Subject: Hand-operated mask aligner for 150 mm wafers

We equip university and pilot-line cleanrooms and need a manual mask aligner: a machine that prints a mask's pattern 1:1 into the resist on one wafer at a time. We expect to place 20 a year.

Wafers are 150 mm to SEMI M1, 0.675 mm thick, with a 57.5 mm flat. Masks are 177.8 mm square and 3 mm thick. The finest work has 2 µm lines. Coarser work is exposed with the wafer 20 to 50 µm clear of the mask. Our resists need light from 350 to 450 nm, even to ±5 % over the wafer.

The operator must see two marks at once, 50 to 120 mm apart, and match wafer to mask by hand within 2 µm. Wafers arrive up to 10 mm and 6° out of place. We want 30 wafers an hour with a 10 s exposure. Operators sit on high stools and should look in at 1150 to 1350 mm above the floor. Pumps nearby shake the floor, and this must not spoil the alignment.

With everything shut, the machine has a bay 1100 mm wide, 950 mm deep and 1700 mm high. It may weigh 300 kg at most, and two people must be able to move it over a level floor without a truck. We would like storage in it for mask boxes 230 mm square.

Each site has a 230 V, 10 A socket, air at 5 bar, nitrogen at 1 bar and vacuum at -0.8 bar, each on a 6 mm hose, and a 100 mm exhaust hose from the ceiling. Opening the light source's housing must switch it off, and an emergency stop must be within the seated operator's reach.

# The design

**What 2 µm asks for**

Diffraction limits a shadow print to about 1.5 × √(wavelength × gap). At 0.4 µm light and a 25 µm gap that is 4.7 µm. In contact, with half of a 1 µm resist as the gap, it is 0.7 µm. The finest work therefore needs real contact over the whole wafer, and the coarser work a parallel gap. The machine must level the wafer to the mask, then align, then close or hold the gap.

**Two instruments over one mask**

The microscope and the exposure light both need the space above the mask. Moving the stage between two stations would carry the aligned pair sideways and make the console wider. I keep the stage still and put both instruments on a shuttle. The mirror house is 210 mm wide for its 180 mm lens and the microscope body is 316 mm. With 20 mm between them, their centres are 283 mm apart.

The lamp could ride along, but so would its exhaust hose and a 30 kV ignition lead. It stays in a fixed house behind. Its light passes through a 90 mm hole in the beam and meets the 45° mirror only when the shuttle is in place.

The shuttle runs on two size 15 rails, 184 mm apart. About 24 kg at no more than 236 mm from the rails gives 56 N m, or 300 N at each rail. Two carriages, rated 11.4 kN each, share that. A 12 x 10 ball screw moves it at 120 mm/s.

**One base for mask and microscope**

Floor vibration matters only if it moves the wafer, mask and microscope relative to each other. All three stand on one 25 mm base plate on four rubber isolators. Two webs, 300 mm apart, carry the deck and beam, and the microscope views from midway between them.

The base is cast aluminium tooling plate and weighs 47 kg (922 x 762 x 25 mm). In steel it would be 138 kg and take the machine to about 360 kg. The stand is 50 mm slotted aluminium profile, with plain outer faces on its legs and side rails for wiping. Its feet screw up until the machine rolls on four castors, 9 mm off the floor.

**Aligning by hand**

Motors on X, Y and theta would need position feedback to beat an operator who already sees the error. I use three micrometers with 0.5 mm pitch. On a 50 mm drum, 2 µm is 0.6 mm of rim movement. Return springs of 20 to 62 N keep the anvils on their spindles.

The front belongs to the loading tray, so all the micrometers enter from the sides. The Y micrometer pushes a 45° wedge, which turns its travel into Y one to one. The theta micrometer works on an 85 mm arm about a crossed roller bearing. Anvils and wedge are hardened 440C, ground where the spindles bear.

The microscope has two turrets of three objectives on one right- and left-hand spindle, set 40 to 140 mm apart, and a prism lays their fields side by side. In focus, the objective's tip clears the mask frame by 6 mm.

**Levelling without sensors**

Three motorised jacks with gap sensors could level the wafer. Three pins standing on one air bladder do it with no measurement, because the pressure under all of them is equal. At 2 bar, three 10 mm pins give 47 N. Less the head's 15 N, that leaves at most 32 N at the mask, before the bladder's own stiffness. Once the wafer lies flat, a 14 mm piston at 5 bar locks each pin with about 75 N.

A stepper with a Tr8 x 2 screw raises the head 9 mm, at 10 µm a full step. The pins can float another 1.5 mm. For vacuum contact, air lifts a silicone lip round the wafer against the mask and closes the chamber.

**Loading**

The tray slides out 260 mm, which brings the wafer's rear edge 19 mm in front of the mask frame. The lift then takes the chuck off its seat in the tray. The chuck's rim stays in the tray's recess with 0.1 mm to spare all round, so tray play reaches the alignment only if it closes that gap. The mask hangs under a dovetailed holder by vacuum, with four spring clips in case the vacuum fails.

**Light**

LEDs would need several colours and combining mirrors to cover the band. One 1000 W mercury arc covers it. An elliptical reflector sends the light down to a cold mirror, which turns the useful band forward and lets heat through to a finned sink. A fly's eye integrator evens the light, and the front lens, with the aperture plate near its 450 mm focus, makes it nearly parallel. The plate's seven holes span 39 mm, so edges blur by about 39/450 × 25 = 2.2 µm at a 25 µm gap, before counting the condenser between plate and lens.

The shutter's 72 mm disc covers a 52 mm opening. A spring-return air actuator swings it, so it shuts when its valve drops.

**Making 20 a year**

Twenty sets don't pay for casting tools. Structural pieces are milled from aluminium plate and bar, with rounded pocket corners for the cutter. Panels are laser cut from sheet or routed from laminate, round pieces turned, and profiles sawn and tapped in jigs. The bladder and lip seal are silicone rings with thin, shaped sections, so each has a small press mould. The reflector is spun over a mandrel.

The tray's air ducts are 2.5 mm gun-drilled holes up to 346 mm deep, with about 1.5 mm of metal above and below at the thinnest. This avoids a bonded cover, but drill drift is a real risk of scrap.

Rails, screws, motors, bearings, optics, microscope head, camera, lamp, power supplies, valves and gauges are bought.

**Order of assembly**

The stand and drawers come first, then the base with webs and stage walls. Slides, theta bearing, lift and levelling head follow, then the tray and mask frame. Console, bridge, shuttle, mirror house, microscope and lamp house go on next, then the arms with lamp supply and monitor. Hoses and cables are laid as the pieces they join go in, and the stage covers, wing fronts and rear panel go on last, before levelling, leak testing and mapping the light.

**Check against the brief**

- **Wafer and mask:** met. The nest is 178.5 mm square, the lens plate is clear over 170 mm and the holder's window over 156 mm.
- **2 µm lines:** to be tested.
- **20 to 50 µm gap:** to be tested, as the lift sets it without measuring it. The wafer also touches the mask once to level itself, even for gap exposure.
- **Light:** the filter passes 350 to 450 nm, so the band is met. I estimate 93 % of the centre's intensity at the wafer's edge, or ±4 %; to be tested.
- **Alignment range:** met by the stage, with ±12 mm and -8.9° to +7.4°, but not by the chuck. A wafer over 0.2 mm off toward its three pins lies on them, 0.4 mm high and tilted. Vacuum contact is missed beyond about 5 mm off centre, as the seal's lip (83.5 mm radius) then runs off the mask's edge at 88.9 mm. No lip can both clear a wafer lying 10 mm off on the chuck (75 + 10 = 85 mm) and stay on the mask (88.9 - 10 = 78.9 mm), so as drawn every wafer must be loaded against the pins. They stand under 0.2 mm from a centred wafer, which leaves the lip about 5 mm to spare. The buyer must be asked whether operators can set wafers so; if not, a pre-aligner must be added ahead of the chuck.
- **2 µm match:** to be tested, including any sideways shift as the gap closes.
- **Marks:** met, 40 to 140 mm for 50 to 120 mm.
- **30 wafers an hour:** to be tested. Lift and shuttle take about 11 s of each 120 s.
- **Eye height:** met, about 1250 mm in focus (1150 to 1350 mm asked).
- **Floor vibration:** to be tested on the isolators.
- **Size:** met. The body is 995 x 850 x 1540 mm in a bay of 1100 x 950 x 1700 mm. Cables and the microscope at its foremost bring the depth to about 900 mm and the height to under 1600 mm, without the exhaust hose.
- **Mass:** about 270 kg by estimate; to be weighed.
- **Moving:** the castors carry 68 kg each on average against 100 kg rated, but 90 kg if only three share the load. Each corner must be weighed, and stronger castors fitted if one exceeds its rating; the push by two people is to be tested.
- **Storage:** met, with two drawers about 320 x 350 mm inside for the 230 mm boxes.
- **Services:** met. 1600 W draws 7 A of the 10 A, and the hose connections match.
- **Cleanroom:** not shown. The buyer must name the class, and particles be counted at the mask.
- **Lamp and stop:** met for the door and for a lid lifted level, but not yet for a lid tipped up. With a switch on the door alone, the lamp would burn on when the screwed-on lid is taken off. Door and lid therefore each press a switch of their own, and the two are in series in the lamp supply's interlock. The lid's switch has 4 mm of overtravel, so it opens within 4 mm of level lift, while the lid's 8 mm edge still stands between the side walls. But its plunger is only 8 mm from the lid's left edge. Tipped up on that edge, the 284 mm wide lid can stand over 100 mm open on the right before the lamp goes out. Before release the lid must get a second switch in series, on the right wall near the front. The stop's place is met, about 290 mm behind the front edge and 490 mm from that edge's middle.

The main weak spot is pressing the wafer up with nitrogen. A full 0.1 bar under it would be 177 N, while locked pins and bladder hold only about 100 N (friction 0.15 on both sides of each pin). It relies on gas escaping at the wafer's rim, and the contact regulator goes no lower than 0.1 bar. It needs a finer regulator and a relief valve set below 0.1 × 100/177 = 0.056 bar; within that, the pressure limit must be found by test. The lamp is also changed from behind, which needs free space there. The bay's depth leaves only about 50 mm, so the buyer must say whether it is open behind or the machine may be rolled out.

design.py (build123d, millimetres) builds the pieces and their assembly, and ends with product, the parts list, where each made piece names the folder of its shop programs. Its other words: bodies: what moves as one, the first standing still; joins: how the copies of a body hold; joints: a tree, each at 0 in the pose drawn; stops: copies that meet at the end of a range; couples: gears, screws, belts and cables; followers: pushed along until they touch; springs: their two ends; order: each copy with the way it comes from, and how far; show: about six seconds of the product at work; slings: cloth or cord fast to two bodies; yearly: how many are made in a year; spec: the ratings, loads, sizes and flows of such a product; drives: what moves each axis; tools: tool points with their payload; harnesses: wires and cables with their ends, holds and runs, cut to length. Part 1 of 9:

FILE: design.py
"""Manual contact and proximity mask aligner for 150 mm wafers."""

import functools
import math
from collections import defaultdict, namedtuple
from contextlib import contextmanager
from itertools import pairwise

from build123d import *


# A pair is a span (from, to) in the machine: x from its middle, y back from its front, z up from the floor.

# Stand
PROFILE, PROFILE_LINE_OFF = 50, 14
SLOT_W, SLOT_LIP, SLOT_DEEP, PROFILE_CORE, END_THREAD = 8.2, 4, 14, 10.2, 32
LEG_X, FRONT_LEG_Y, MID_POST_Y, REAR_LEG_Y = 435, 28, 388, 748
LEG_Z = (40, 648)
LOW_RAIL_Z, TOP_RAIL_Z = 108, LEG_Z[1] - PROFILE / 2
BAY_X = (PROFILE / 2, LEG_X - PROFILE / 2)
BAY_Z = (LOW_RAIL_Z + PROFILE / 2, TOP_RAIL_Z - PROFILE / 2)
CABINET_Y = MID_POST_Y - PROFILE / 2
INFILL_T, INFILL_LAP = 8, 13.9
CASTOR_Y = (136, 640)
FOOT_STEM_Z = (18, 58)  # it screws 14 further into the leg, so that the stand rolls on its castors
ISOLATOR_Y, ISOLATOR_D, ISOLATOR_H = (130, 620), 40, 15
STAND_STUD_Z, CABINET_STUD_AT, BONDING_TIE_AT = 440, (-360, 480), (560, 480)  # x and z, y and z
DOOR_T, DOOR_GAP, DOOR_SET_BACK = 3, 2, 1
HINGE_PIN, HINGE_FROM_END, LOCK_FROM_JAMB = (6, -6), 70, 29
DRAWER_X, DRAWER_Z, DRAWER_TRAVEL = sum(BAY_X) / 2, (153, 385), 330
DRAWER_FRONT_W, DRAWER_FRONT_Z, DRAWER_SIDE_Z = 358, (-18, 211), (-16, 198)
DRAWER_WALL, DRAWER_HANDLE_X, DRAWER_HANDLE_Z = 8, 47, 190
BEARER_T, RUNNER_T, RUNNER_WEB, RUNNER_L = 10, 12.7, 2.5, 350
DRAWER_HALF = (BAY_X[1] - BAY_X[0]) / 2 - BEARER_T - RUNNER_T
GEAR_PLATE_X, DIN_RAIL_Z, DUCT_Z, INLET_AT, INLET_CUT = (-385, -50), (290, 500), (165, 415), (-357, 572), (28, 20)
GEAR_HALF, STRIP_L, WIRE_ENTRY_H, TERMINALS, TERMINAL_PITCH = {"Mains filter": 45, "Breaker": 42.5, "Contactor": 38.5, "Control supply": 62.5}, 10, 24, 12, 5.2
GEAR_X, TERMINAL_X = {"Mains filter": -120, "Breaker": -60, "Contactor": 0, "Control supply": 100}, {"inlet": -120, "switched": -20, "24 V": 120}  # from the plate's middle

# Console
HALF_W, DEPTH, SIDE_T = 465, 775, 4
INNER_X = HALF_W - SIDE_T
BASE_Y, BASE_Z = (10, 772), (650, 675)
WING_Z, WING_FRONT_X, WING_DECK_X, WING_EDGE_R = 732, 149, 167, 6
WING_DECK_Z = (WING_Z - 3, WING_Z - 0.5)
BEARER_X, RIB_X, INNER_POST_X = (INNER_X - 15, INNER_X), (162, 182), (162, 197)
CONSOLE_Z = 925
PANEL_Y, PANEL_LEAN, PANEL_T, PANEL_X = 340, 9, 3, 185
PANEL_SEAM, PANEL_TOP = 72, 206  # up the slope from the wing
GAUGE_X, GAUGE_ROWS, KNOB_ROW = (-416, -352, -288, -224), (36, 106), 161
GAUGE_HOLE, REGULATOR_HOLE, SWITCH_HOLE, BULKHEAD_HOLE = 40.5, 36.5, 22.3, 14.2
STOP_AT, MAIN_SWITCH_AT = (-396, 289), (-323, 295)
KEY, KEY_PITCH, CURSOR_AT, SELECT_KEYS_AT, FAST_KEY_AT = 20, 30, (-358, 152), (-390, 226), (-278, 94)
RIGHT_KEYS_AT = (250, 55)
DISPLAY_AT, DISPLAY_CUT = (323, 110), (150, 90)
GEAR_RAIL_Y, GEAR_RAIL_Z, GEAR_RAIL_T = (414, 724), 795, 10
WING_STUD_AT, KEYPAD_SOCKET_H = (-360, 310), 7
TIE_BAR_Y, TIE_BAR_W, TIE_BAR_T, TIE_BAR_FLANGE, TIE_PITCH, TIE_SLOTS = 470, 28, 2, 24, 10.7, 24
WEB_X, WEB_WINDOW_Y, WEB_WINDOW_Z, WEB_ARCH_Y, ARCH_H = (140, 160), (480, 710), (740, 880), ((465, 535), (625, 720)), 26
SERVICE_X, SERVICE_Z, BULKHEAD_L = (-420, -390, -360), 735, 22  # air, nitrogen, vacuum
BASE_HOLES, CABLE_HOLE, LEAD_HOLE, KEYPAD_TAIL_AT = {"mains": (-230, 700), "24 V": (-97, 700)}, 40, 8, {-1: (-230, 250), 1: (230, 250)}

# Valve manifold
MANIFOLD_X, MANIFOLD_Y, MANIFOLD_Z = (-444, -178), (535, 595), (BASE_Z[1], BASE_Z[1] + 44)
GALLERY_Y, VALVE_Y, VALVE_PORT_OFF, VALVE_SCREW_OFF, VALVE_H, STATION_PITCH = 547, 569, 7, 15, 22, 16
LEVELS, OUTLET_Z, VENT_PORT_Z = {"air": 683, "nitrogen": 691, "vacuum": 699, "regulated": 707}, 704, 690
# From left to right: the three supplies and the twelve valves, each with the level of the port in front of it.
SUPPLIES = {"air": "air", "nitrogen": "vacuum", "vacuum": "air"}
VALVES = {"wedge": "regulated", "brakes": "air", "seal": "regulated", "wafer": "vacuum", "cooling": "nitrogen", "purge": "nitrogen",
          "contact": "regulated", "chuck": "vacuum", "transport": "vacuum", "seat": "vacuum", "shutter": "air", "chamber": "regulated"}
REGULATED = [name for name, level in VALVES.items() if level == "regulated"]
STATION_X = {name: MANIFOLD_X[0] + 20 + STATION_PITCH * k for k, name in enumerate(SUPPLIES | VALVES)}
PANEL_HOSES = {"air": "wedge in", "nitrogen": "mask valve in", "vacuum": "air switch", "wedge": "wedge out", "brakes": "seal in", "seal": "seal out", "wafer": "vacuum gauge",
               "cooling": "contact in", "purge": "nitrogen gauge", "contact": "contact out", "seat": "chamber in", "shutter": "air gauge", "chamber": "chamber out"}  # where each front port leads

# Boards: each socket with its kind, its place from the board's middle, the angle of its row and the nets on its pins
BOARD_AT, BOARD_SIZE, BOARD_CORNER, BOARD_LIFT, BOARD_T = {"Control board": (310, 635), "Driver board": (310, 495)}, (160, 100), 3, 12, 1.6
Socket = namedtuple("Socket", "kind at angle nets")
AXES = {"LIFT": 1.3, "SHUTTLE": 2, "FOCUS": 1.3, "SCAN": 1.3}  # amps
PHASES = {axis: [f"{axis}_{end}" for end in ("A1", "A2", "B1", "B2")] for axis in AXES}
SENSORS = {"lift sensor": "LIFT_HOME", "tray sensor": "TRAY_HOME", "air sensor": "AIR_OK", "wafer sensor": "WAFER_OK", "shuttle sensor": "SHUTTLE_HOME"}
KEY_ROWS, KEY_COLUMNS = [f"ROW{k + 1}" for k in range(4)], [f"COLUMN{k + 1}" for k in range(7)]
LINK_NETS = ["FAULT", "GND", *(f"{axis}_{signal}" for axis in AXES for signal in ("STEP", "DIR")), "DISABLE", "LIGHT", "UV", "GND"]
SOCKETS = {
    "Control board": {
        "control power": Socket("pluggable", (-57, 38), 180, ["24V_IN", "GND"]),
        "control link": Socket("IDC", (50, -40), 0, LINK_NETS),
        "valves": Socket("Micro-Fit", (-68, 0), 270, [name.upper() for name in VALVES] + ["+24V"] * len(VALVES)),
        **{use: Socket("JST", at, 0, ["+24V", "GND", net]) for (use, net), at in zip(SENSORS.items(), ((-62, -42), (-49, -42), (-30, -42), (-17, -42), (18, 42)))},
        "left keypad": Socket("JST", (18, -42), 0, KEY_COLUMNS[:3] + KEY_ROWS + ["KEY_LAMPS"]),
        "right keypad": Socket("JST", (73, -20), 90, KEY_ROWS + KEY_COLUMNS[3:]),
        "display": Socket("JST", (73, 22), 90, ["+24V", "GND", "BUS_A", "BUS_B"]),
        "programmer": Socket("IDC", (52, 2), 0, ["PDO", "+5V", "SCK", "PDI", "RESET", "GND"]),
    },
    "Driver board": {
        "driver power": Socket("pluggable", (-57, 38), 180, ["24V_IN", "GND"]),
        "driver link": Socket("IDC", (50, 40), 0, LINK_NETS),
        "lift motor": Socket("JST", (-55, -36), 0, PHASES["LIFT"]),
        "shuttle motor": Socket("JST", (-20, -36), 0, PHASES["SHUTTLE"]),
        "microscope": Socket("JST", (44, -36), 0, PHASES["FOCUS"] + PHASES["SCAN"] + ["+24V", "LIGHT-", "+24V", "UV"]),
    },
}

# Alignment stage
AXIS_Y = 170
STAGE_X, STAGE_Y, STAGE_TOP = (148, 160), (10, 372), 932
STAGE_FRONT_Y, STAGE_FRONT_TOP, STAGE_BACK_T = (13, 33), 872, 12
STAGE_WINDOW_X, WINDOW_Y, WINDOW_Z = 100, (135, 330), (738, 885)
BRACKET_WAY_Y, BRACKET_WAY_Z = 210, 688  # the window is deeper where the micrometers' brackets enter it
COVER_Y, COVER_Z, COVER_T = (119, 361), (WING_Z + 1, 908), 1.5
PULL_Z, SPARE_PORT_AT = 771, (138, STAGE_FRONT_Y[0], 785)
STAGE_PORTS = {"mask": (-125, 848, 145), "transport": (-104, 686, 35), "seat": (-84, 686, 35), "sense": (84, 686, 115), "purge": (104, 686, 115)}  # x, z and the elbow's angle
STAGE_TRAVEL, STAGE_OVERRUN, LIFT_TRAVEL, PICK_UP, WEDGE_TILT = 12, 0.5, 9, 3, 0.3
STAGE_RAIL_OFF, STAGE_BLOCK_OFF = 75, 36
X_SLIDE_Z, Y_TABLE_Z, THETA_Z = (691, 703), (719, 733), (749, 761)
TABLE_HALF, TABLE_Y, BRACKET_Y = 122, (68, 288), (232, 278)
THETA_BEARING, THETA_PCD = (55, 120, 15), (65, 105)
MICROMETER_Z, MICROMETER_Y, MICROMETER_PITCH, INDEX_RISE = 778, (83, 255), 0.5, 55
BRACKET_X = (130, 142)
SPINDLE_D, SPINDLE_REACH, SLEEVE_L, STEM_D = 8, 38, 23, 16
ANVIL_T, ANVIL_TOP = 16, 788
Z_HOUSING_TOP, Z_MOTOR_Z, LIFT_Z, BRAKE_Z, LEVEL_Z = 812, 804, (834, 868), (868, 892), (894, 909)
LIFT_D, GUIDE_R, PIN_R, PIN_D, PIN_SEAT, BRAKE_AT_Z, PIVOT_Z = 170, 40, 60, 10, 3, 880, 888
GUIDE_ANGLES, PIN_ANGLES = (30, 150, 270), (90, 210, 330)
LIFT_FLANGE_T, LIFT_SHAFT_D, LIFT_SHAFT_SET, BUSH_D, BUSH_L, YOKE_D = 8, 10, 15, 19, 29, 16
WEDGE_FLOAT, FLOAT_D, FLOAT_L, FLOAT_COLLAR, YOKE_SEAT, YOKE_L = 1.5, 24, 22, (28, 2), 11, 17
BLADDER_W, BLADDER_T, BEAD_OFF, BEAD, BEAD_GROOVE = 10, 0.6, 8, 2, (3, 1.6)
BRAKE_D, BRAKE_FLOOR, BRAKE_FLAT, BRAKE_STROKE, BRAKE_GALLERY_R, GALLERY_SEAL = 14, 67, 84, 0.2, 76, (158, 2)
LIFT_FEEDS = {"wedge": (PIN_R, 60), "brakes": (BRAKE_GALLERY_R, 120)}  # radius and angle
HOSE_ARM_Y, HOSE_ARM_W, HOSE_ARM_T = (45, 176), 24, 2  # from the axis
STANDARD_Y, HOSE_WAY_X = (112, 208), 100
TRAY_HALF, TRAY_Y, TRAY_Z, TONGUE_Z, TONGUE, TRAY_TRAVEL = 104, (-20, 332), (913, 927), (916, 922), 8, 260
GUIDE_Z, GUIDE_MOUTH_Y, TRAY_STOP_Y, DETENT_Y = (909, 929), (-8, 4), 50, 60
TRANSPORT_R, SEAT_R, TRAY_DUCT_Z, TRAY_PAD, TRAY_END, PURGE_OFF = 66, 80, 915.8, 4, TRAY_Y[1] - 1, 55
TRAY_DUCTS = {"seat": (-SEAT_R, -12), "transport": (-TRANSPORT_R, 4), "purge": (SEAT_R, -12), "sense": (TRANSPORT_R, 4)}  # where their elbows stand
CHUCK_D, CHUCK_BODY_D, CHUCK_LAND_D, CHUCK_H, CHUCK_SEAT, CHUCK_DUCT_Z = 180, 120, 158, 16.3, 7, 9.5
SEAL_R, SEAL_FLOOR, SEAL_SHOULDER, SEAL_CORNER, SEAL_GRIP, SUCTION_R, SUCTION_GROOVE = (79, 85), 12, 2.8, 0.5, 0.35, (14, 32, 50), (2, 0.5)
LEVEL_D, LEVEL_STEP, LEVEL_FLAT, LEVEL_DUCT_Z = 144, 9, 71, 4
HEAD_DUCTS = {"seal": (54, 50), "wafer": (22, 72), "chuck": (34, 108), "chamber": (46, 130)}  # radius of the ring groove, angle of its hose
CHUCK_Z = LEVEL_Z[1] + PICK_UP
WAFER_D, WAFER_T, WAFER_FLAT = 150, 0.675, 57.5  # SEMI M1 wafer, 150 mm
WAFER_TO_FLAT = math.sqrt(WAFER_D**2 - WAFER_FLAT**2) / 2
WAFER_PIN_D, WAFER_PIN_L, WAFER_PIN_PROUD, WAFER_PIN_X, WAFER_PIN_OFF = 2.5, 6, 0.4, 20, 1.4  # the last from the wafer's edge
MASK, MASK_T, MASK_NEST, MASK_WINDOW, MASK_Z = 177.8, 3, 178.5, 156, 935  # SEMI P1 mask, 7 inch
FRAME_HALF, FRAME_Y, FRAME_TOP = 165, (4, 372), 951
HOLDER_HALF, HOLDER_Y, HOLDER_Z, DOVETAIL, DOVETAIL_PLAY = 122, (8, 288), (938, 950), 60, 0.05
HOLDER_FITTING_AT, HOLDER_HOLE_AT, HOLDER_CLAMP_AT, HOLDER_SCREW_L = (-90, 24), (50, 27), (17, 944), 45
MASK_GROOVE, HOLDER_DUCT_Z, CLAMP_THREAD_X, NEST_RELIEF = MASK_WINDOW / 2 + 5, 943.5, 140, 8

# Bridge and shuttle
BRIDGE_X = 455
BEAM_Y, BEAM_Z, DECK_Z, SILL_T = (420, 445), (CONSOLE_Z, 1178), (935, 955), 12
CHEEK = [(376, CONSOLE_Z), (DEPTH, CONSOLE_Z), (DEPTH, 963), (518, 1036, 8), (450, 1193), (372, 1193), (376, 960), (417, 960, 4), (417, 940, 4), (376, 940)]
SHUTTLE_X, SHUTTLE_Y, SHUTTLE_Z = (-298, 196), (380, 392), (958, 1194)
SHUTTLE_RAIL_Z, SHUTTLE_RAIL_L, SHUTTLE_BLOCK_X = (976, 1160), 780, (-255, 153)
SCREW_Y, SCREW_Z, SCREW_GROOVE_Y, MOTOR_POCKET_Y = 415, 1017, 432, 438
NUT_BLOCK_X, BUFFER_H, SUPPORT_T, MOTOR_PLATE_X, MOTOR_LEAD_X = (-70, -34), 10, 20, (228, 240), 280
NUT_SEAT_X = NUT_BLOCK_X[0] + 4  # set back, so that the nut's screws leave the left buffer its stroke
FOLDS, FOLD_DEEP, FOLD_CREST, BELLOWS_Y = 13, 12, 2.5, 377
LIGHT_Z, LIGHT_HOLE = 1095, 90

# Mirror house
HOOD_X, HOOD_HALF, HOOD_T = -193, 105, 2
HOOD_Y, HOOD_Z, HOOD_BROW_Z, HOOD_RIDGE_Y = 62, (960, 1196), 1069, 204
LENS_PLATE_Z, FRONT_LENS_D, MIRROR_BRACKET_X = (962, 987), 180, (91, 101)
HOOD_KEY_HOLES = ((0, 22), (-55, 106), (55, 106))  # from the middle, and up the slope
TURNING_MIRROR, MIRROR_BACK_T, BRACKET_WEB = (180, 210, 6), 8, 28
MIRROR_YOKE_Y, MIRROR_YOKE_T = (-88, 26), 5  # up the mirror's slope
UV_SENSOR_AT, UV_SOCKET = (HOOD_X + 52, 330, LENS_PLATE_Z[1]), (50, 0, 62)

# Microscope
SCOPE_X = 90
SHUTTLE_RANGE = (-SCOPE_X - 10, -HOOD_X)
SUPPORT_X = (NUT_BLOCK_X[0] + SHUTTLE_RANGE[0] - BUFFER_H, NUT_BLOCK_X[1] + SHUTTLE_RANGE[1] + BUFFER_H)
SHUTTLE_SENSOR_AT = (SUPPORT_X[0] + 30, BEAM_Y[0], SCREW_Z + 45)
SCAN_TRAVEL, FOCUS_RANGE, SPACING_TRAVEL = 25, (-8, 10), 50
SHELF_X, SHELF_Y, SHELF_Z, SHELF_WEB = (-48, 175), (238, SHUTTLE_Y[0]), (964, 984), 15
SCAN_RAIL_OFF, SCAN_Y, SCAN_TABLE_Z, BLOCK_OFF = 66, 308, (1000, 1012), 22
SCAN_MOTOR_AT, SCAN_LUG_Y = (-22, 343, 1012), (280, 292)
COLUMN_HALF, COLUMN_Y, COLUMN_TOP, FOCUS_RAIL_OFF, FOCUS_Z = 48, (307, 327), 1168, 30, 1092
FOCUS_PLATE_Y, FOCUS_SCREW_Y, FOCUS_MOTOR_Z, ARM_Z = (283, 291), 270, 1216, (1056, 1152)
BODY_HALF, BODY_Y, BODY_Z, BODY_CHAMFER, BODY_FLOOR_Z = 158, (137, 215), (1052, 1138), 13, 1072
SPACING_RAIL_Z, SPACING_AT = 1059, (149, 1041)
SPACING_D, SPACING_PITCH, SPACING_RELIEF, JOURNAL_D = 8, 1, 4, 6.5
KNOB_SEAT_D, KNOB_FLAT, KNOB_SCREW_Z = 6, 2, 10
OBJECTIVE_OFF, CARRIER_W, CARRIER_Z, CARRIER_FRONT_Y, CARRIER_STEP = 20, 96, (1020, 1051), 121.5, (68, 1033)
CARRIER_NUT, NOSE_THREAD, SPLITTER_SEAT, SPLITTER_BORE = 16, 18, 6, 19
TURRET_TILT, TURRET_APEX, OBJECTIVE_SEAT, RMS_D, RMS_PITCH = 20, 23.5, 55.5, 20.32, 0.706  # RMS objective thread
PARFOCAL, WORKING_DISTANCE = 45, 21  # ISO 9345: from an RMS objective's shoulder, and from its tip, to what it shows
IN_FOCUS = MASK_Z + MASK_T / 3 + PARFOCAL - (CARRIER_Z[0] + TURRET_APEX - OBJECTIVE_SEAT)  # through the quartz the pattern seems a third of the mask higher
ILLUMINATOR_Y, ILLUMINATOR_Z, ILLUMINATOR_TOP, PRISM_Z = CARRIER_FRONT_Y - 11, 1048, 1098, 1085
SPLITTER_Z, COLLECTOR_Z, ILLUMINATOR_BORE, FERRULE_D = 12, 20, 10, 6  # heights over the carrier's underside
HEAD_Z, HEAD_TURN, HEAD_H, HEAD_SCREW_Z, EYE_OFF, EYE_RISE, PHOTO_TUBE_H = 1170, -20, 58, -4.5, 37, 25, 103
HEAD_SPIGOT_D, HEAD_GROOVE_D, HEAD_SCREW_L = 31.9, 29, 25

# Lamp house
HOUSE_X, HOUSE_Y, HOUSE_TOP, HOUSE_T = (142, 150), (448, 800), 1478, 8
WALL_Y, APRON_Z, APRON_T = (532, 540), (1197, 1210, 1300), 1.5
FLOOR_Z, REFLECTOR_SHELF_Z, LAMP_BRIDGE_Z = (DECK_Z[1], 965), (1232, 1240), (1405, 1413)
LAMP_Y, ARC_Z, VERTEX_GAP, IGNITER_AT = 668, 1350, 35, (-112, 650)
LAMP_SLIDE_D, LAMP_SLIDE_T, LAMP_SLIDE_FLAT, LAMP_SLIDE_ANGLES, LAMP_SHIFT, LAMP_TOP = 64, 10, 27, (-45, 45), 3, 82
CENTRING_HALF, CENTRING_NUT, CENTRING_OFF, CENTRING_Z = (48, 45), (38, 25), 21, 5.5
CENTRING_THREAD, CENTRING_ROD, CENTRING_ROD_D, KNOB_GRIP = (3, 20), (22, 148), 8, 12
CUTOUT_AT, CUTOUT_H = (-125, 725, REFLECTOR_SHELF_Z[0]), 13
HOUSE_SOCKET_AT, FAN_LEAD_AT, SHELF_HOLES = (650, 1090), (-95, 612), {"hose": (-118, 772), "fan": (-124, 570), "lamp": (-88, 556)}
COLD_MIRROR, COLD_BRACKET_X = (130, 160, 4), (58, 68)
SHUTTER_X, SHUTTER_Y, SHUTTER_SWING = 75, 552, 60
BLADE_T, BLADE_LIP_OFF, BLADE_LIP_W, BLADE_LIP_H, SHUTTER_STOP_D = 1, 39, 20, 8, 12
OPTIC_D, OPTIC_STACK, SPACER_L, OPTIC_SCREW_Z, CUSHION_GAP = 60, 80, 18, (10, 33.5), 1.6
APERTURE_D, APERTURE_R = 11, 14  # the whole ring is seen from the wafer's edge through the tube
AIR_INLET, FRONT_INLET_Z, DOOR_INLET_Z, BAFFLE_T = (160, 18), 1448, 1000, 12
DOOR_STUD_AT, WALL_STUD_AT = (112, 1210), (775, 1060)  # x and z, y and z
VENT_Y, VENT_Z = [547 + 11 * k for k in range(5)], (1130, 1290)

# Arms, lamp supply and monitor
ARM_X, ARM_POST_Y, ARM_TUBE_AT, ARM_TUBE_D, ARM_CLAMP_OFF = 335, (672, 712), (546, 1225), 35, 89
ARM_BAR_Z, TOP_SHELF_Z = (1185, 1260), (1262, 1270)
SUPPLY, SUPPLY_Y = (244, 352, 133), 370
MONITOR, MONITOR_TURN, MONITOR_AT = (270, 270, 262), -30, (279, 443)

# Standard parts
PITCH = {2: 0.4, 2.5: 0.45, 3: 0.5, 4: 0.7, 5: 0.8, 6: 1, 8: 1.25, 10: 1.5, 12: 1.75}
CLEARANCE = {2: 2.4, 2.5: 2.9, 3: 3.4, 4: 4.5, 5: 5.5, 6: 6.6, 8: 9}
CAP_HEAD = {2: 3.8, 2.5: 4.5, 3: 5.5, 4: 7, 5: 8.5, 6: 10, 8: 13}
COUNTERBORE = {2: 4.5, 2.5: 5.5, 3: 6.5, 4: 8, 5: 10, 6: 11, 8: 15}
CAP_KEY = {2: 1.5, 2.5: 2, 3: 2.5, 4: 3, 5: 4, 6: 5, 8: 6}
LOW_KEY = {3: 2, 4: 2.5, 5: 3, 6: 4, 8: 5}
HEX_HEAD = {8: (13, 5.3)}
LENGTHS = (4, 5, 6, 8, 10, 12, 14, 16, 20, 25, 30, 35, 40, 45, 50, 55, 60, 70)
CAP, BUTTON, SUNK, HEX = "Cap screw", "Button screw", "Countersunk screw", "Hexagon screw"
STANDARD = {CAP: "ISO4762", BUTTON: "ISO7380", SUNK: "ISO10642", HEX: "ISO4017"}
Guide = namedtuple("Guide", "rail_w rail_h waist pitch screw sink height gap block_w block_l steel_l along across deep")
MINI_9 = Guide(9, 6.5, 7.4, 20, 3, 3.5, 10, 2, 20, 28.9, 18.9, 10, 15, 3)
MINI_15 = Guide(15, 10, 12.6, 40, 3, 4.5, 16, 4, 32, 42.1, 26.7, 20, 25, 4)
SIZE_15 = Guide(15, 15, 11, 60, 4, 5.3, 28, 4.3, 34, 61.4, 39.4, 26, 26, 5)
MINI_RAIL_L, SPACING_RAIL_L = 140, 240
NEMA_17, NEMA_17_HOLES, NEMA_17_PILOT, LEAD, LEAD_NUT_PCD, BALL_LEAD = 42.3, 31, 22, 2, 16, 10
DOWEL_D, DOWEL_L, DOWEL_SET, DOWEL_GRIP, REAMING_STOCK = 6, 30, 8, 0.02, 0.2
GROUND_GRIP, TURNED_GRIP = {8: 0.03, 10: 0.03, 19: 0.04}, {10: 0.05, 19: 0.07}  # press fits by diameter: twice IT7 and twice IT8
SPRING_D, SPRING_WIRE, SPRING_COILS, SPRING_FREE, SPRING_L, SPRING_POST_D = 10, 1.3, 25, 46, 70, 5
PRELOAD_D, PRELOAD_WIRE, PRELOAD_COILS, PRELOAD_FREE, PRELOAD_L = 7, 0.9, 7, 19, 14
M6_RELIEF = 4.6
CLIP_LINE, CLIP_T, CLIP_R, CLIP_FREE, WASHER_T = [(12, 0), (8, 1.6), (4, 0), (-5, 0)], 0.5, 2, 4, 1.2
HOSE_D, SUPPLY_HOSE_D, FITTING_H, ELBOW_H, ELBOW_L, COLLET_H = 4, 6, 16, 9, 18, 5
TIE_MOUNT_H, TIE_POST_H, RING_T, LOCK_WASHER_T = 4, 70, 1, 0.6

# Materials and finishes
ALU, SHEET_ALU, EXTRUDED, TOOLING = "aluminium 6061-T6", "aluminium 5052-H32", "aluminium 6063-T6", "aluminium tooling plate"
STAINLESS, FREE_STAINLESS, HARD_STAINLESS = "stainless steel 304", "stainless steel 303", "stainless steel 440C"
SATIN, PLAIN, NICKEL = "#d3d2cd anodised aluminium", "aluminium", "#b9b5ab nickel"
DARK, PLUM, BLACK = "#3f4249 anodised aluminium", "#54404b anodised aluminium", "#26282c anodised aluminium"
DARK_PAINT, LIGHT_GREY, YELLOW_ZINC = "#454951 paint", "#cfcfca plastic", "#7a7250 zinc steel"

X, Y, Z = Vector(1, 0, 0), Vector(0, 1, 0), Vector(0, 0, 1)
CUT, KEEP = Mode.SUBTRACT, Mode.INTERSECT
LEFT, RIGHT = SIDES = (-1, 1)
HAND = {LEFT: "left", RIGHT: "right"}


# ---------------------------------------------------------------- Spans, patterns and frames


def about(middle, half):
    return (middle - half, middle + half)


def mid(span):
    return (span[0] + span[1]) / 2


def long(span):
    return abs(span[1] - span[0])


def handed(side, span):
    return (side * span[0], side * span[1])


def inset(span, by):
    return (span[0] + by, span[1] - by)


def sin(degrees):
    return math.sin(math.radians(degrees))


def cos(degrees):
    return math.cos(math.radians(degrees))


def tan(degrees):
    return math.tan(math.radians(degrees))


def grid(xs, ys, zs):
    """Every point that the given coordinates, single or several, make."""
    xs, ys, zs = ([v] if isinstance(v, (int, float)) else v for v in (xs, ys, zs))
    return [Vector(x, y, z) for x in xs for y in ys for z in zs]


def polar(radius, angle):
    return Vector(radius * cos(angle), radius * sin(angle), 0)


def ring(radius, angles, centre=(0, 0, 0)):
    return [Vector(centre) + polar(radius, a) for a in angles]


def frame(origin, way=Z, across=None):
    """A place whose z points along way and whose x points along across."""
    way = Vector(way)
    across = across or (Y if abs(way.X) > 0.99 else X - way * way.X)
    return Location(Plane(origin=origin, x_dir=across, z_dir=way))


def spot(place, *point):
    return (place * Pos(*point)).position


def spots(place, points):
    return [spot(place, p) for p in points]


def heading(place, way=Z):
    return spot(place, way) - place.position


def panel_back(z):
    return PANEL_Y + (z - WING_Z) * tan(PANEL_LEAN) + PANEL_T / cos(PANEL_LEAN)


PANEL = frame((0, PANEL_Y, WING_Z), (0, -cos(PANEL_LEAN), sin(PANEL_LEAN)))
TURNING = frame((HOOD_X, AXIS_Y, LIGHT_Z), (0, -sin(45), cos(45)))
COLD = frame((0, LAMP_Y, LIGHT_Z), (0, -sin(45), cos(45)))
TURRET = frame((0, 0, TURRET_APEX), (sin(TURRET_TILT), 0, -cos(TURRET_TILT)))
OBJECTIVE_SEATS = [Rot(0, 0, a) * Rot(0, -TURRET_TILT, 0) * Pos(0, 0, OBJECTIVE_SEAT) for a in (0, 120, 240)]
EYE_TUBES = [frame((s * EYE_OFF, -50, 26), (0, -cos(EYE_RISE), sin(EYE_RISE))) for s in SIDES]


# ---------------------------------------------------------------- Features


def outline(points):
    """A sketch through (u, v) corners; a third number rounds that corner."""
    with BuildSketch() as sketch:
        with BuildLine():
            Polyline([p[:2] for p in points], close=True)
        make_face()
        for u, v, radius in (p for p in points if len(p) == 3 and p[2]):
            fillet(sketch.vertices().sort_by_distance((u, v, 0))[0], radius)
    return sketch.sketch


def oblong(u, v, r=0):
    return [(u[0], v[0], r), (u[1], v[0], r), (u[1], v[1], r), (u[0], v[1], r)]


def slot(centre, travel, width, angle=0):
    with BuildSketch() as sketch:
        with Locations(centre):
            SlotCenterToCenter(travel, width, rotation=angle)
    return sketch.sketch


def pad(axis, shape, span, mode=Mode.ADD):
    """Extrudes a sketch or a list of corners over a span of X (drawn in y, z), Y (x, z) or Z (x, y)."""
    plane = Plane.YZ if axis is X else Plane.XZ if axis is Y else Plane.XY
    sketch = outline(shape) if isinstance(shape, list) else shape
    extrude(Pos(axis * min(span)) * (plane * sketch), long(span), dir=axis, mode=mode)


def block(x, y, z, mode=Mode.ADD):
    with Locations((mid(x), mid(y), mid(z))):
        Box(long(x), long(y), long(z), mode=mode)


def boss(d, points, way, length, mode=Mode.ADD):
    with Locations([frame(p, way) for p in (points if isinstance(points, list) else [points])]):
        Cylinder(d / 2, length, align=(Align.CENTER, Align.CENTER, Align.MIN), mode=mode)


def bore(d, points, way, depth):
    boss(d, points, way, depth, CUT)


def drilled(d, points, way, depth):
    """Blind holes that end in the drill's point."""
    for point in points if isinstance(points, list) else [points]:
        turned([(0, 0), (d / 2, 0), (d / 2, depth), (0, depth + d / 2 / tan(59))], CUT, frame(point, way))


def reamed(d, points, way, depth):
    bore(d, points, way, depth)
    drilled(round(d - REAMING_STOCK, 1), points, way, depth + 1)


def turned(profile, mode=Mode.ADD, place=Location()):
    """Revolves (radius, z) corners about the z of a place."""
    revolve(place * (Plane.XZ * outline(profile)), Axis(place.position, heading(place)), mode=mode)


def stepped(start, *steps, hole=0, lead=0, place=Location()):
    """A turned body from z = start through (diameter, up to z) steps, with a chamfer of lead at both ends."""
    corners = [(hole / 2, start)]
    for d, z in steps:
        corners += [(d / 2, corners[-1][1]), (d / 2, z)]
    (first, _), (last, end) = corners[1], corners[-1]
    if lead:
        corners = [corners[0], (first - lead, start), (first, start + lead), *corners[2:-1], (last, end - lead), (last - lead, end)]
    turned(corners + [(hole / 2, end)], place=place)


def ring_groove(radius, top, width, depth, centre=(0, 0)):
    turned(oblong(about(radius, width / 2), (top - depth, top)), CUT, Pos(*centre))


def flat(angle, radius, z):
    """Cuts a flat on the rim of a round piece."""
    with Locations(Rot(0, 0, angle)):
        block((radius, radius + 10), about(0, 20), z, CUT)


def barbs(d, tops):
    """Ribs round a plug, with their ramps downward, as they are when squeezed into its hole."""
    for z in tops:
        turned([(d / 2 - 1.2, z - 2.2), (d / 2, z - 1), (d / 2, z), (d / 2 - 1.2, z)])


def o_ring(d, cord):
    Torus((d + cord) / 2, cord / 2)


def hexagon(across_flats, span, mode=Mode.ADD):
    pad(Z, [(p.X, p.Y) for p in ring(across_flats / 2 / cos(30), range(0, 360, 60))], span, mode)


def flutes(count, radius, width, span):
    with Locations((0, 0, mid(span))), PolarLocations(radius, count):
        Cylinder(width / 2, long(span), mode=CUT)


def folded(line, t, r=None):
    """The section of a sheet that lies to the right of a line, bent at an inside radius of r or of one thickness."""
    r = r or t
    ways = [(Vector(b) - Vector(a)).normalized() for a, b in zip(line, line[1:])]
    near, far = [], []
    for point, before, after in zip(line, ways[:1] + ways, ways + ways[-1:]):
        turn = before.cross(after).Z
        other = Vector(point) + (before + after).cross(Z) * (t / (1 + before.dot(after)))
        radii = (0, 0) if abs(turn) < 1e-6 else (r + t, r) if turn < 0 else (r, r + t)
        near.append((*point, radii[0]))
        far.append((other.X, other.Y, radii[1]))
    return near + far[::-1]


# ---------------------------------------------------------------- Parts list and screw holes

# A screw's hole in one piece: kind is "clear", "counterbore", "countersink" or "tap"; way points into the metal.
ScrewHole = namedtuple("ScrewHole", "kind d mouth way depth sink")
PIECES, MAKERS, DATUM = {}, {}, {}
PLACES, HOLES, THREADS = defaultdict(list), defaultdict(set), defaultdict(list)


@functools.cache
def hole_cutter(kind, d, depth, sink, drilled):
    r, core = CLEARANCE[d] / 2, (d - PITCH[d]) / 2
    if kind == "tap" and drilled:
        floor = depth + 2 * PITCH[d]
        wall = [(d / 2, 0), (d / 2, depth), (core, depth), (core, floor), (0, floor + core / tan(59))]
    elif kind == "tap":
        wall = [(d / 2, 0), (d / 2, depth), (0, depth)]
    elif kind == "countersink":
        wall = [(1.12 * d, 0), (r, 1.12 * d - r), (r, depth + 1), (0, depth + 1)]
    elif kind == "counterbore":
        wall = [(COUNTERBORE[d] / 2, 0), (COUNTERBORE[d] / 2, sink), (r, sink), (r, depth), (0, depth)]
    else:
        wall = [(r, 0), (r, depth), (0, depth)]
    with BuildPart() as cutter:
        turned([(0, -0.1), (wall[0][0] + 0.1 * (kind == "countersink"), -0.1), *wall[1:]])
    return cutter.part


def piece(entry, threads, name=None):
    """Enters a piece in the parts list. Its function then also drills the holes of the screws that fasten it,
    and a piece that is drawn from the machine's spans gets its own origin at its lowest corner."""

    def enter(draw):
        title = name or draw.__name__.removeprefix("make_").replace("_", " ").capitalize()
        is_made = "bought" not in entry

        @functools.cache
        @functools.wraps(draw)
        def make():
            body = draw()
            box = body.bounding_box()
            far = is_made and max(*box.min, *-box.max) > 80
            DATUM[title] = Vector(*(round(v, 2) for v in box.min)) if far else Vector()
            cutters = [frame(Vector(h.mouth) - DATUM[title], h.way) * hole_cutter(h.kind, h.d, h.depth, h.sink, is_made) for h in sorted(HOLES[title])]
            with BuildPart() as p:
                add(Pos(-DATUM[title]) * body)
                if cutters:
                    add(cutters, mode=CUT)
            return p.part

        PIECES[title] = {"folder": title.lower().replace(" ", "_"), **entry} if is_made else entry
        MAKERS[title] = make
        THREADS[title] += threads
        return make

    return enter


def made(material, finish, threads=(), **words):
    return piece({"material": material, "finish": finish, **words}, threads)


def bought(what, material=None, finish=None, grams=None, threads=(), **words):
    given = {"bought": what, "material": material, "finish": finish, "grams": grams, **words}
    return piece({key: value for key, value in given.items() if value}, threads)


def thread(male, d, start, end, pitch=None):
    start, end = (Vector(0, 0, p) if isinstance(p, (int, float)) else Vector(p) for p in (start, end))
    return {"male": male, "d": d, "pitch": pitch or PITCH[d], "from": start, "to": end}


male, female = functools.partial(thread, True), functools.partial(thread, False)


def datum(name):
    """Where a piece's own origin lies in the coordinates that it is drawn in."""
    if "bought" in PIECES[name]:
        return Vector()
    MAKERS[name]()
    return DATUM[name]


@functools.cache
def make_screw(kind, d, length):
    tip = [(0, -length), (0.4 * d, -length), (d / 2, 0.1 * d - length)]
    with BuildPart() as p:
        if kind == CAP:
            r = CAP_HEAD[d] / 2
            turned([*tip, (d / 2, 0), (r, 0), (r, 0.9 * d), (r - 0.1 * d, d), (0, d)])
            hexagon(CAP_KEY[d], (0.45 * d, d), CUT)
        elif kind == BUTTON:
            r = (0.95 if d < 6 else 0.875) * d
            turned([*tip, (d / 2, 0), (r, 0), (r, 0.1 * d), (0.75 * r, 0.44 * d, 0.8 * d), (0.4 * d, 0.55 * d), (0, 0.55 * d)])
            hexagon(LOW_KEY[d], (0.2 * d, d), CUT)
        elif kind == HEX:
            flats, height = HEX_HEAD[d]
            turned([*tip, (d / 2, 0), (0.6 * flats, 0), (0.6 * flats, height - 0.8), (0.48 * flats, height), (0, height)])
            hexagon(flats, (-length, height), KEEP)
        else:
            turned([*tip, (d / 2, -0.62 * d), (1.12 * d, 0), (0, 0)])
            hexagon(LOW_KEY[d], (-0.44 * d, 0), CUT)
    return p.part


# ---------------------------------------------------------------- Stand


def profile(length, slots):
    """The 50 x 50 section, with a T-slot between two fine lines on the faces that look toward the given angles, tapped M12 at both ends."""
    face, lip = PROFILE / 2, PROFILE / 2 - SLOT_LIP
    half = [(face, SLOT_W / 2), (lip, SLOT_W / 2), (lip, 10), (lip - 4, 10), (face - SLOT_DEEP, 4.5)]
    lines = [outline([(face, v - 0.6), (face, v + 0.6), (face - 0.6, v)]) for v in about(0, PROFILE_LINE_OFF)]
    tee = outline(half + [(u, -v) for u, v in reversed(half)])
    with BuildSketch() as section:
        RectangleRounded(PROFILE, PROFILE, 3)
        Circle(PROFILE_CORE / 2, mode=CUT)
        with GridLocations(35, 35, 2, 2):
            RectangleRounded(10, 10, 1.5, mode=CUT)
        for angle in range(0, 360, 90):
            if angle in slots:
                add([tee, *lines], rotation=angle, mode=CUT)
            else:
                with PolarLocations(17, 1, angle):
                    RectangleRounded(11, 17, 2, mode=CUT)
    pad(Z, section.sketch, (0, length))
    bore(12, (0, 0, 0), Z, END_THREAD)
    bore(12, (0, 0, length), -Z, END_THREAD)


def end_threads(length):
    return [female(12, 0, END_THREAD), female(12, length, length - END_THREAD)]


SIDE_RAIL_L, CROSS_RAIL_L = REAR_LEG_Y - FRONT_LEG_Y - PROFILE, 2 * BAY_X[1]


@made(EXTRUDED, SATIN, end_threads(long(LEG_Z)))
def make_leg():
    with BuildPart() as p:
        profile(long(LEG_Z), (0, 90))
    return p.part


@made(EXTRUDED, SATIN, end_threads(SIDE_RAIL_L))
def make_side_rail():
    with BuildPart() as p:
        profile(SIDE_RAIL_L, (0, 90, 270))
    return p.part


@made(EXTRUDED, SATIN, end_threads(CROSS_RAIL_L))
def make_cross_rail():
    with BuildPart() as p:
        profile(CROSS_RAIL_L, (0, 90, 180, 270))
    return p.part


@made(EXTRUDED, SATIN, end_threads(long(BAY_Z)))
def make_post():
    with BuildPart() as p:
        profile(long(BAY_Z), (0, 90, 270))
    return p.part


@made("phenolic laminate", LIGHT_GREY)
def make_side_infill():
    with BuildPart() as p:
        Box(MID_POST_Y - FRONT_LEG_Y - PROFILE + 2 * INFILL_LAP, long(BAY_Z) + 2 * INFILL_LAP, INFILL_T)
    return p.part


def rear_infill():
    Box(long(BAY_X) + 2 * INFILL_LAP, long(BAY_Z) + 2 * INFILL_LAP, INFILL_T)
    with BuildSketch() as vents, GridLocations(24, 340, 10, 2):
        SlotOverall(60, 8, rotation=90)
    pad(Z, vents.sketch, about(0, INFILL_T), CUT)


@made("phenolic laminate", LIGHT_GREY)
def make_rear_infill_left():
    with BuildPart() as p:
        rear_infill()
        pad(Z, oblong(about(INLET_AT[0] + mid(BAY_X), INLET_CUT[0] / 2), about(mid(BAY_Z) - INLET_AT[1], INLET_CUT[1] / 2), 3.5), about(0, INFILL_T), CUT)
    return p.part


@made("phenolic laminate", LIGHT_GREY)
def make_rear_infill_right():
    with BuildPart() as p:
        rear_infill()
    return p.part


@made("phenolic laminate", LIGHT_GREY)
def make_cabinet_floor():
    with BuildPart() as p:
        block(about(0, BAY_X[1] + INFILL_LAP), (MID_POST_Y + PROFILE / 2 - INFILL_LAP, GEAR_PLATE_Y[0] - 3.3), about(LOW_RAIL_Z, INFILL_T / 2))
    return p.part


@bought("profile clamp connector M12, slot 8", "zinc steel", "zinc steel", 32, [male(12, 0, -24)])
def make_profile_connector():
    with BuildPart() as p:
        stepped(-24, (12, 0), (8, SLOT_LIP))
        block(about(0, 9.5), about(0, 9.5), (SLOT_LIP, SLOT_LIP + 3.8))
    return p.part


def slot_nut():
    block(about(0, 10), about(0, 9.5), (-SLOT_LIP - 4, -SLOT_LIP))
    block(about(0, 10), about(0, 4), (-SLOT_LIP, -0.5))


@bought("T-slot nut M5, slot 8, serrated", "zinc steel", "zinc steel", 14)
def make_slot_nut():  # its teeth cut through the anodising, and so earth the profile
    with BuildPart() as p:
        slot_nut()
    return p.part


@bought("T-slot nut M8, slot 8", "zinc steel", "zinc steel", 13, [female(8, -0.5, -8)])
def make_heavy_slot_nut():
    with BuildPart() as p:
        slot_nut()
        bore(8, (0, 0, 0), -Z, 8)
    return p.part


@bought("levelling foot M12 x 40, steel base 80, 500 kg", "zinc steel", "zinc steel", 260, [male(12, *FOOT_STEM_Z)])
def make_levelling_foot():
    with BuildPart() as p:
        turned([(0, 0), (40, 0), (40, 7, 3), (12, 13), (6, 13), (6, FOOT_STEM_Z[1]), (0, FOOT_STEM_Z[1])])
        hexagon(14, (13, FOOT_STEM_Z[0]))
    return p.part


@bought("ISO4035 M12", finish="zinc steel")
def make_foot_nut():
    with BuildPart() as p:
        hexagon(18, (0, 6))
        bore(12, (0, 0, 0), Z, 6)
    return p.part


@bought("swivel castor 50 x 22, stem M8 x 10, 100 kg", "zinc steel", "zinc steel", 150, [male(8, 0, 10)])
def make_castor_fork():
    with BuildPart() as p:
        pad(Y, [(-16, -12), (18, -12), (32, -60, 6), (14, -60, 6)], about(0, 14))
        block((-20, 40), about(0, 12), (-70, -16), CUT)
        stepped(-12, (38, 0), (8, 10))
        boss(8, (22, -16, -53), Y, 32)
    return p.part


@bought("swivel castor 50 x 22, stem M8 x 10, 100 kg", "PA6", "#4a3a36 plastic", 60)
def make_castor_wheel():
    with BuildPart() as p:
        turned([(4, -11), (25, -11, 4), (25, 11, 4), (4, 11)], place=frame((22, 0, -53), Y))
    return p.part


@bought("rubber buffer 40 x 15, M8 stud and M8 hole, 150 kg", "rubber NR", "black rubber", 65, [male(8, 0, -10)])
def make_isolator():
    with BuildPart() as p:
        stepped(-10, (8, 0), (ISOLATOR_D, ISOLATOR_H))
    return p.part


def door(width, height, lock_z, gap=DOOR_GAP):
    """A door about the lower front corner of the jamb that carries its hinges."""
    y = (DOOR_SET_BACK, DOOR_SET_BACK + DOOR_T)
    pad(Y, oblong(inset((0, width), gap), (DOOR_GAP, height - gap), 2), y)
    for z in inset((0, height), HINGE_FROM_END):
        block((gap, 12.5), y, about(z, 20.5), CUT)
    with BuildSketch() as barrel:
        with Locations((width - LOCK_FROM_JAMB, lock_z)):
            Circle(19.2 / 2)
            Rectangle(20, 16.2, mode=KEEP)
    pad(Y, barrel.sketch, y, CUT)


CABINET_DOOR = (long(BAY_X), long(BAY_Z), 250)


@made(SHEET_ALU, SATIN)
def make_cabinet_door():
    with BuildPart() as p:
        door(*CABINET_DOOR)
        bore(5, (CABINET_STUD_AT[0] + BAY_X[1], DOOR_SET_BACK, CABINET_STUD_AT[1] - BAY_Z[0]), Y, DOOR_T)
    return p.part


@bought("door hinge 40, inset, with friction", "zinc", "black paint", 28)
def make_hinge_jamb_leaf():
    with BuildPart() as p:
        block((0, 3), (-6, 34), about(0, 20))
        boss(12, (*HINGE_PIN, -20), Z, 40)
        block((-1, 13), (-13, 0.5), about(0, 10), CUT)
        boss(5, (*HINGE_PIN, -10), Z, 20)
    return p.part


@bought("door hinge 40, inset, with friction", "zinc", "black paint", 22)
def make_hinge_door_leaf():
    with BuildPart() as p:
        boss(12, (*HINGE_PIN, -9.95), Z, 19.9)
        block((7, 11), (-3, DOOR_SET_BACK + DOOR_T), about(0, 9.95))
        block((4, 36), (DOOR_SET_BACK + DOOR_T, DOOR_SET_BACK + DOOR_T + 5), about(0, 20))
        bore(5.1, (*HINGE_PIN, -10), Z, 20)
    return p.part


CAM_LOCK, CAM_Z = "quarter-turn cam lock 19 x 20, screwed-on cam 35", (-22.5, -20.5)


@bought(CAM_LOCK, "zinc die-cast", "chrome", 20, [male(19, 0, -20, 1)])
def make_lock_barrel():
    with BuildPart() as p:
        boss(19, (0, 0, 0), -Z, 20)
        block(about(0, 10), about(0, 8), (-20, 0), KEEP)
        turned([(0, 0), (11.5, 0), (11.5, 1), (9.5, 2.5), (0, 2.5)])
        bore(13.1, (0, 0, 3), -Z, 24)
    return p.part


@bought(CAM_LOCK, "zinc die-cast", "zinc steel", 18)
def make_lock_plug():
    with BuildPart() as p:
        stepped(CAM_Z[1], (13, 2.5))
        block(about(0, 3), about(0, 3), CAM_Z)
        block(about(0, 3.8), about(0, 1), (-12, 3), CUT)
    return p.part


@bought(CAM_LOCK, "zinc steel", "zinc steel", 10)
def make_lock_cam():
    with BuildPart() as p:
        pad(Z, oblong((-8, 35), about(0, 8), 5), CAM_Z)
        block(about(0, 3), about(0, 3), CAM_Z, CUT)
    return p.part


@bought("panel nut M19 x 1", "zinc steel", "zinc steel", 3, [female(19, 0, 3, 1)])
def make_lock_nut():
    with BuildPart() as p:
        hexagon(22, (0, 3))
        bore(19, (0, 0, 0), Z, 3)
    return p.part


@made(ALU, SATIN)
def make_drawer_bearer():
    with BuildPart() as p:
        block(about(0, BEARER_T / 2), (4, REAR_LEG_Y - CABINET_Y - 6), about(0, 17.5))
    return p.part


RUNNER = "telescopic drawer slide 35 x 350, three rails, hold-in detent, for M4 screws, 25 kg"


@bought(RUNNER, "zinc steel", YELLOW_ZINC, 130)
def make_runner_cabinet_rail():
    with BuildPart() as p:
        block(about(0, RUNNER_L / 2), about(0, 17.5), (0, 10))
        block(about(0, RUNNER_L / 2), about(0, 15.05), (RUNNER_WEB, 8.05), CUT)
        block(about(0, RUNNER_L / 2), about(0, 13.5), (8, 10), CUT)
    return p.part


@bought(RUNNER, "zinc steel", YELLOW_ZINC, 122)
def make_runner_middle_rail():
    with BuildPart() as p:
        block(about(0, RUNNER_L / 2), about(0, 15), (RUNNER_WEB + 0.05, 8))
        block(about(0, RUNNER_L / 2), about(0, 13), (8, 11.5))
        block(about(0, RUNNER_L / 2), about(0, 10.55), (4.95, 10.05), CUT)
        block(about(0, RUNNER_L / 2), about(0, 9), (10, 12), CUT)
    return p.part


@bought(RUNNER, "zinc steel", YELLOW_ZINC, 98)
def make_runner_drawer_rail():
    with BuildPart() as p:
        block(about(0, RUNNER_L / 2), about(0, 10.5), (5, 10))
        block(about(0, RUNNER_L / 2), about(0, 8.5), (10, RUNNER_T))
        block(about(0, RUNNER_L / 2), about(0, 7), (5, RUNNER_T - RUNNER_WEB), CUT)
    return p.part


DRAWER_FLOOR_Z = (DRAWER_SIDE_Z[0] + 26, DRAWER_SIDE_Z[0] + 28)


@made(EXTRUDED, SATIN)
def make_drawer_side():
    half, groove = long(DRAWER_SIDE_Z) / 2, mid(DRAWER_SIDE_Z) - mid(DRAWER_FLOOR_Z)
    with BuildPart() as p:
        with BuildSketch():
            RectangleRounded(DRAWER_WALL, 2 * half, 1)
            with Locations((DRAWER_WALL / 2 + 1, 0), (-DRAWER_WALL / 2, 0)):
                Rectangle(5, 2 * half - 68, mode=CUT)
            with Locations([(-DRAWER_WALL / 2, s * groove) for s in SIDES]):  # takes the floor
                Rectangle(8, 2.2, mode=CUT)
        extrude(amount=RUNNER_L / 2, both=True)
    return p.part


@made(SHEET_ALU, SATIN)
def make_drawer_floor():
    with BuildPart() as p:
        block(about(0, DRAWER_HALF - DRAWER_WALL / 2 - 0.1), (0, RUNNER_L), DRAWER_FLOOR_Z)
    return p.part


@made(SHEET_ALU, SATIN)
def make_drawer_front():
    with BuildPart() as p:
        pad(Y, oblong(about(0, DRAWER_FRONT_W / 2), DRAWER_FRONT_Z, 1.5), (-DOOR_T, 0))
    return p.part

@made(SHEET_ALU, SATIN)
def make_drawer_back():
    with BuildPart() as p:
        pad(Y, oblong(about(0, DRAWER_HALF), DRAWER_SIDE_Z, 1.5), (RUNNER_L, RUNNER_L + DOOR_T))
    return p.part


HANDLE, HANDLE_POST_W, HANDLE_BAR_D, HANDLE_BAR_AT = "bar handle 94, two plastic posts", 14, 13, (-36, -3)


@bought(HANDLE, "PA6", "black plastic", 7)
def make_handle_post():
    y, z = HANDLE_BAR_AT
    with BuildPart() as p:
        pad(X, [(0, 5), (y - 8, 5, 7), (y - 8, z - 8, 7), (y + 8, z - 8, 5), (y + 8, -5), (0, -5)], about(0, HANDLE_POST_W / 2))
        bore(HANDLE_BAR_D, (0, y, z), -X, HANDLE_POST_W)
    return p.part


@bought(HANDLE, "PA6", "black plastic", 7)
def make_handle_end_post():
    with BuildPart() as p:
        mirror(make_handle_post(), Plane.YZ)
    return p.part


@bought(HANDLE, ALU, SATIN, 34)
def make_handle_bar():
    with BuildPart() as p:
        boss(HANDLE_BAR_D, (-DRAWER_HANDLE_X, *HANDLE_BAR_AT), X, 2 * DRAWER_HANDLE_X)
    return p.part


GEAR_PLATE_Y = (REAR_LEG_Y - PROFILE / 2 - 6, REAR_LEG_Y - PROFILE / 2)


@made(SHEET_ALU, PLAIN)
def make_gear_plate():
    with BuildPart() as p:
        pad(Y, oblong(GEAR_PLATE_X, (LOW_RAIL_Z - 15, TOP_RAIL_Z + 15), 4), GEAR_PLATE_Y)
        pad(Y, oblong(*(about(middle, side / 2 + 5) for middle, side in zip(INLET_AT, INLET_CUT)), 4), GEAR_PLATE_Y, CUT)
    return p.part


@bought("mains inlet C14, 230 V 10 A, screw flange", "PA6", "black plastic", 12)
def make_mains_inlet():  # IEC 60320
    with BuildPart() as p:
        pad(Z, slot((0, 0), 28, 22), (0, 3))
        pad(Z, oblong(*(about(0, side / 2 - 0.2) for side in INLET_CUT), 3.5), (-17, 0))
        pad(Z, [(-12.2, -8.2), (12.2, -8.2), (12.2, 3.2), (7.2, 8.2), (-7.2, 8.2), (-12.2, 3.2)], (-14, 3), CUT)
        with Locations((-7, -2, -8), (7, -2, -8), (0, 2, -8)):
            Box(2, 4, 12)
    return p.part


@bought("serrated lock washer M5", STAINLESS, "stainless steel", 0.3)
def make_lock_washer():  # DIN 6798
    with BuildPart() as p:
        stepped(0, (10, LOCK_WASHER_T), hole=5.3)
        flutes(14, 5, 1.2, (0, LOCK_WASHER_T))
    return p.part


@bought("self-clinching flush stud M5 x 12", STAINLESS, "stainless steel", 2, [male(5, -3, -12)])
def make_earth_stud():  # its ribbed head, which is pressed flush into the sheet
    with BuildPart() as p:
        stepped(-12, (5, -long(WING_DECK_Z)), (5.06, 0))
    return p.part


@bought("ISO4032 M5", finish="stainless steel")
def make_earth_nut():
    with BuildPart() as p:
        hexagon(8, (0, 4.7))
        bore(5, (0, 0, 0), Z, 4.7)
    return p.part


DUCT_L, DUCT_W, DUCT_H, DUCT_PITCH = 320, 40, 60, 20


@bought("slotted wiring duct 40 x 60 with cover, self-adhesive, 320 long", "PVC", "grey plastic", 130)
def make_wiring_duct():
    with BuildPart() as p:
        block(about(0, DUCT_L / 2), about(0, DUCT_W / 2), (0, DUCT_H))
        block(about(0, DUCT_L / 2), about(0, DUCT_W / 2 - 2), (2, DUCT_H - 2), CUT)
        with Locations((0, 0, DUCT_H / 2 - 1)), GridLocations(DUCT_PITCH, 1, DUCT_L // DUCT_PITCH - 1, 1):
            Box(DUCT_PITCH - 6, DUCT_W, DUCT_H - 10, mode=CUT)
    return p.part


@bought("top hat rail 35 x 7.5, 320 long", "zinc steel", "zinc steel", 100)
def make_din_rail():  # IEC 60715
    half = [(13.5, 0), (13.5, 6.5), (17.5, 6.5), (17.5, 7.5), (12.5, 7.5), (12.5, 1)]
    with BuildPart() as p:
        pad(X, half + [(-u, v) for u, v in reversed(half)], about(0, DUCT_L / 2))
    return p.part


def din_device(width, height, shoulder, depth):
    """A case that hooks over the top hat rail, with a 45 mm nose between its terminal shoulders."""
    half = [(height / 2, 4), (height / 2, shoulder), (22.5, shoulder), (22.5, depth)]
    pad(X, half + [(-u, v) for u, v in reversed(half)], about(0, width / 2))
    block(about(0, width), about(0, 17.5), (6.5, 7.5), CUT)
    block(about(0, width), about(0, 16.8), (4, 6.5), CUT)


@bought("circuit breaker 2 pole C10, 230 V 10 A, rail clip", "PA6", "#d8d8d2 plastic", 220)
def make_breaker():
    with BuildPart() as p:
        din_device(36, 2 * GEAR_HALF["Breaker"], 50, 76)
        block(about(0, 15), (2, 9), (76, 85))
    return p.part


@bought("contactor 3 pole 12 A, coil 230 V, rail clip", "PA6", "#6a6d70 plastic", 330)
def make_contactor():
    with BuildPart() as p:
        din_device(45, 2 * GEAR_HALF["Contactor"], 62, 92)
    return p.part
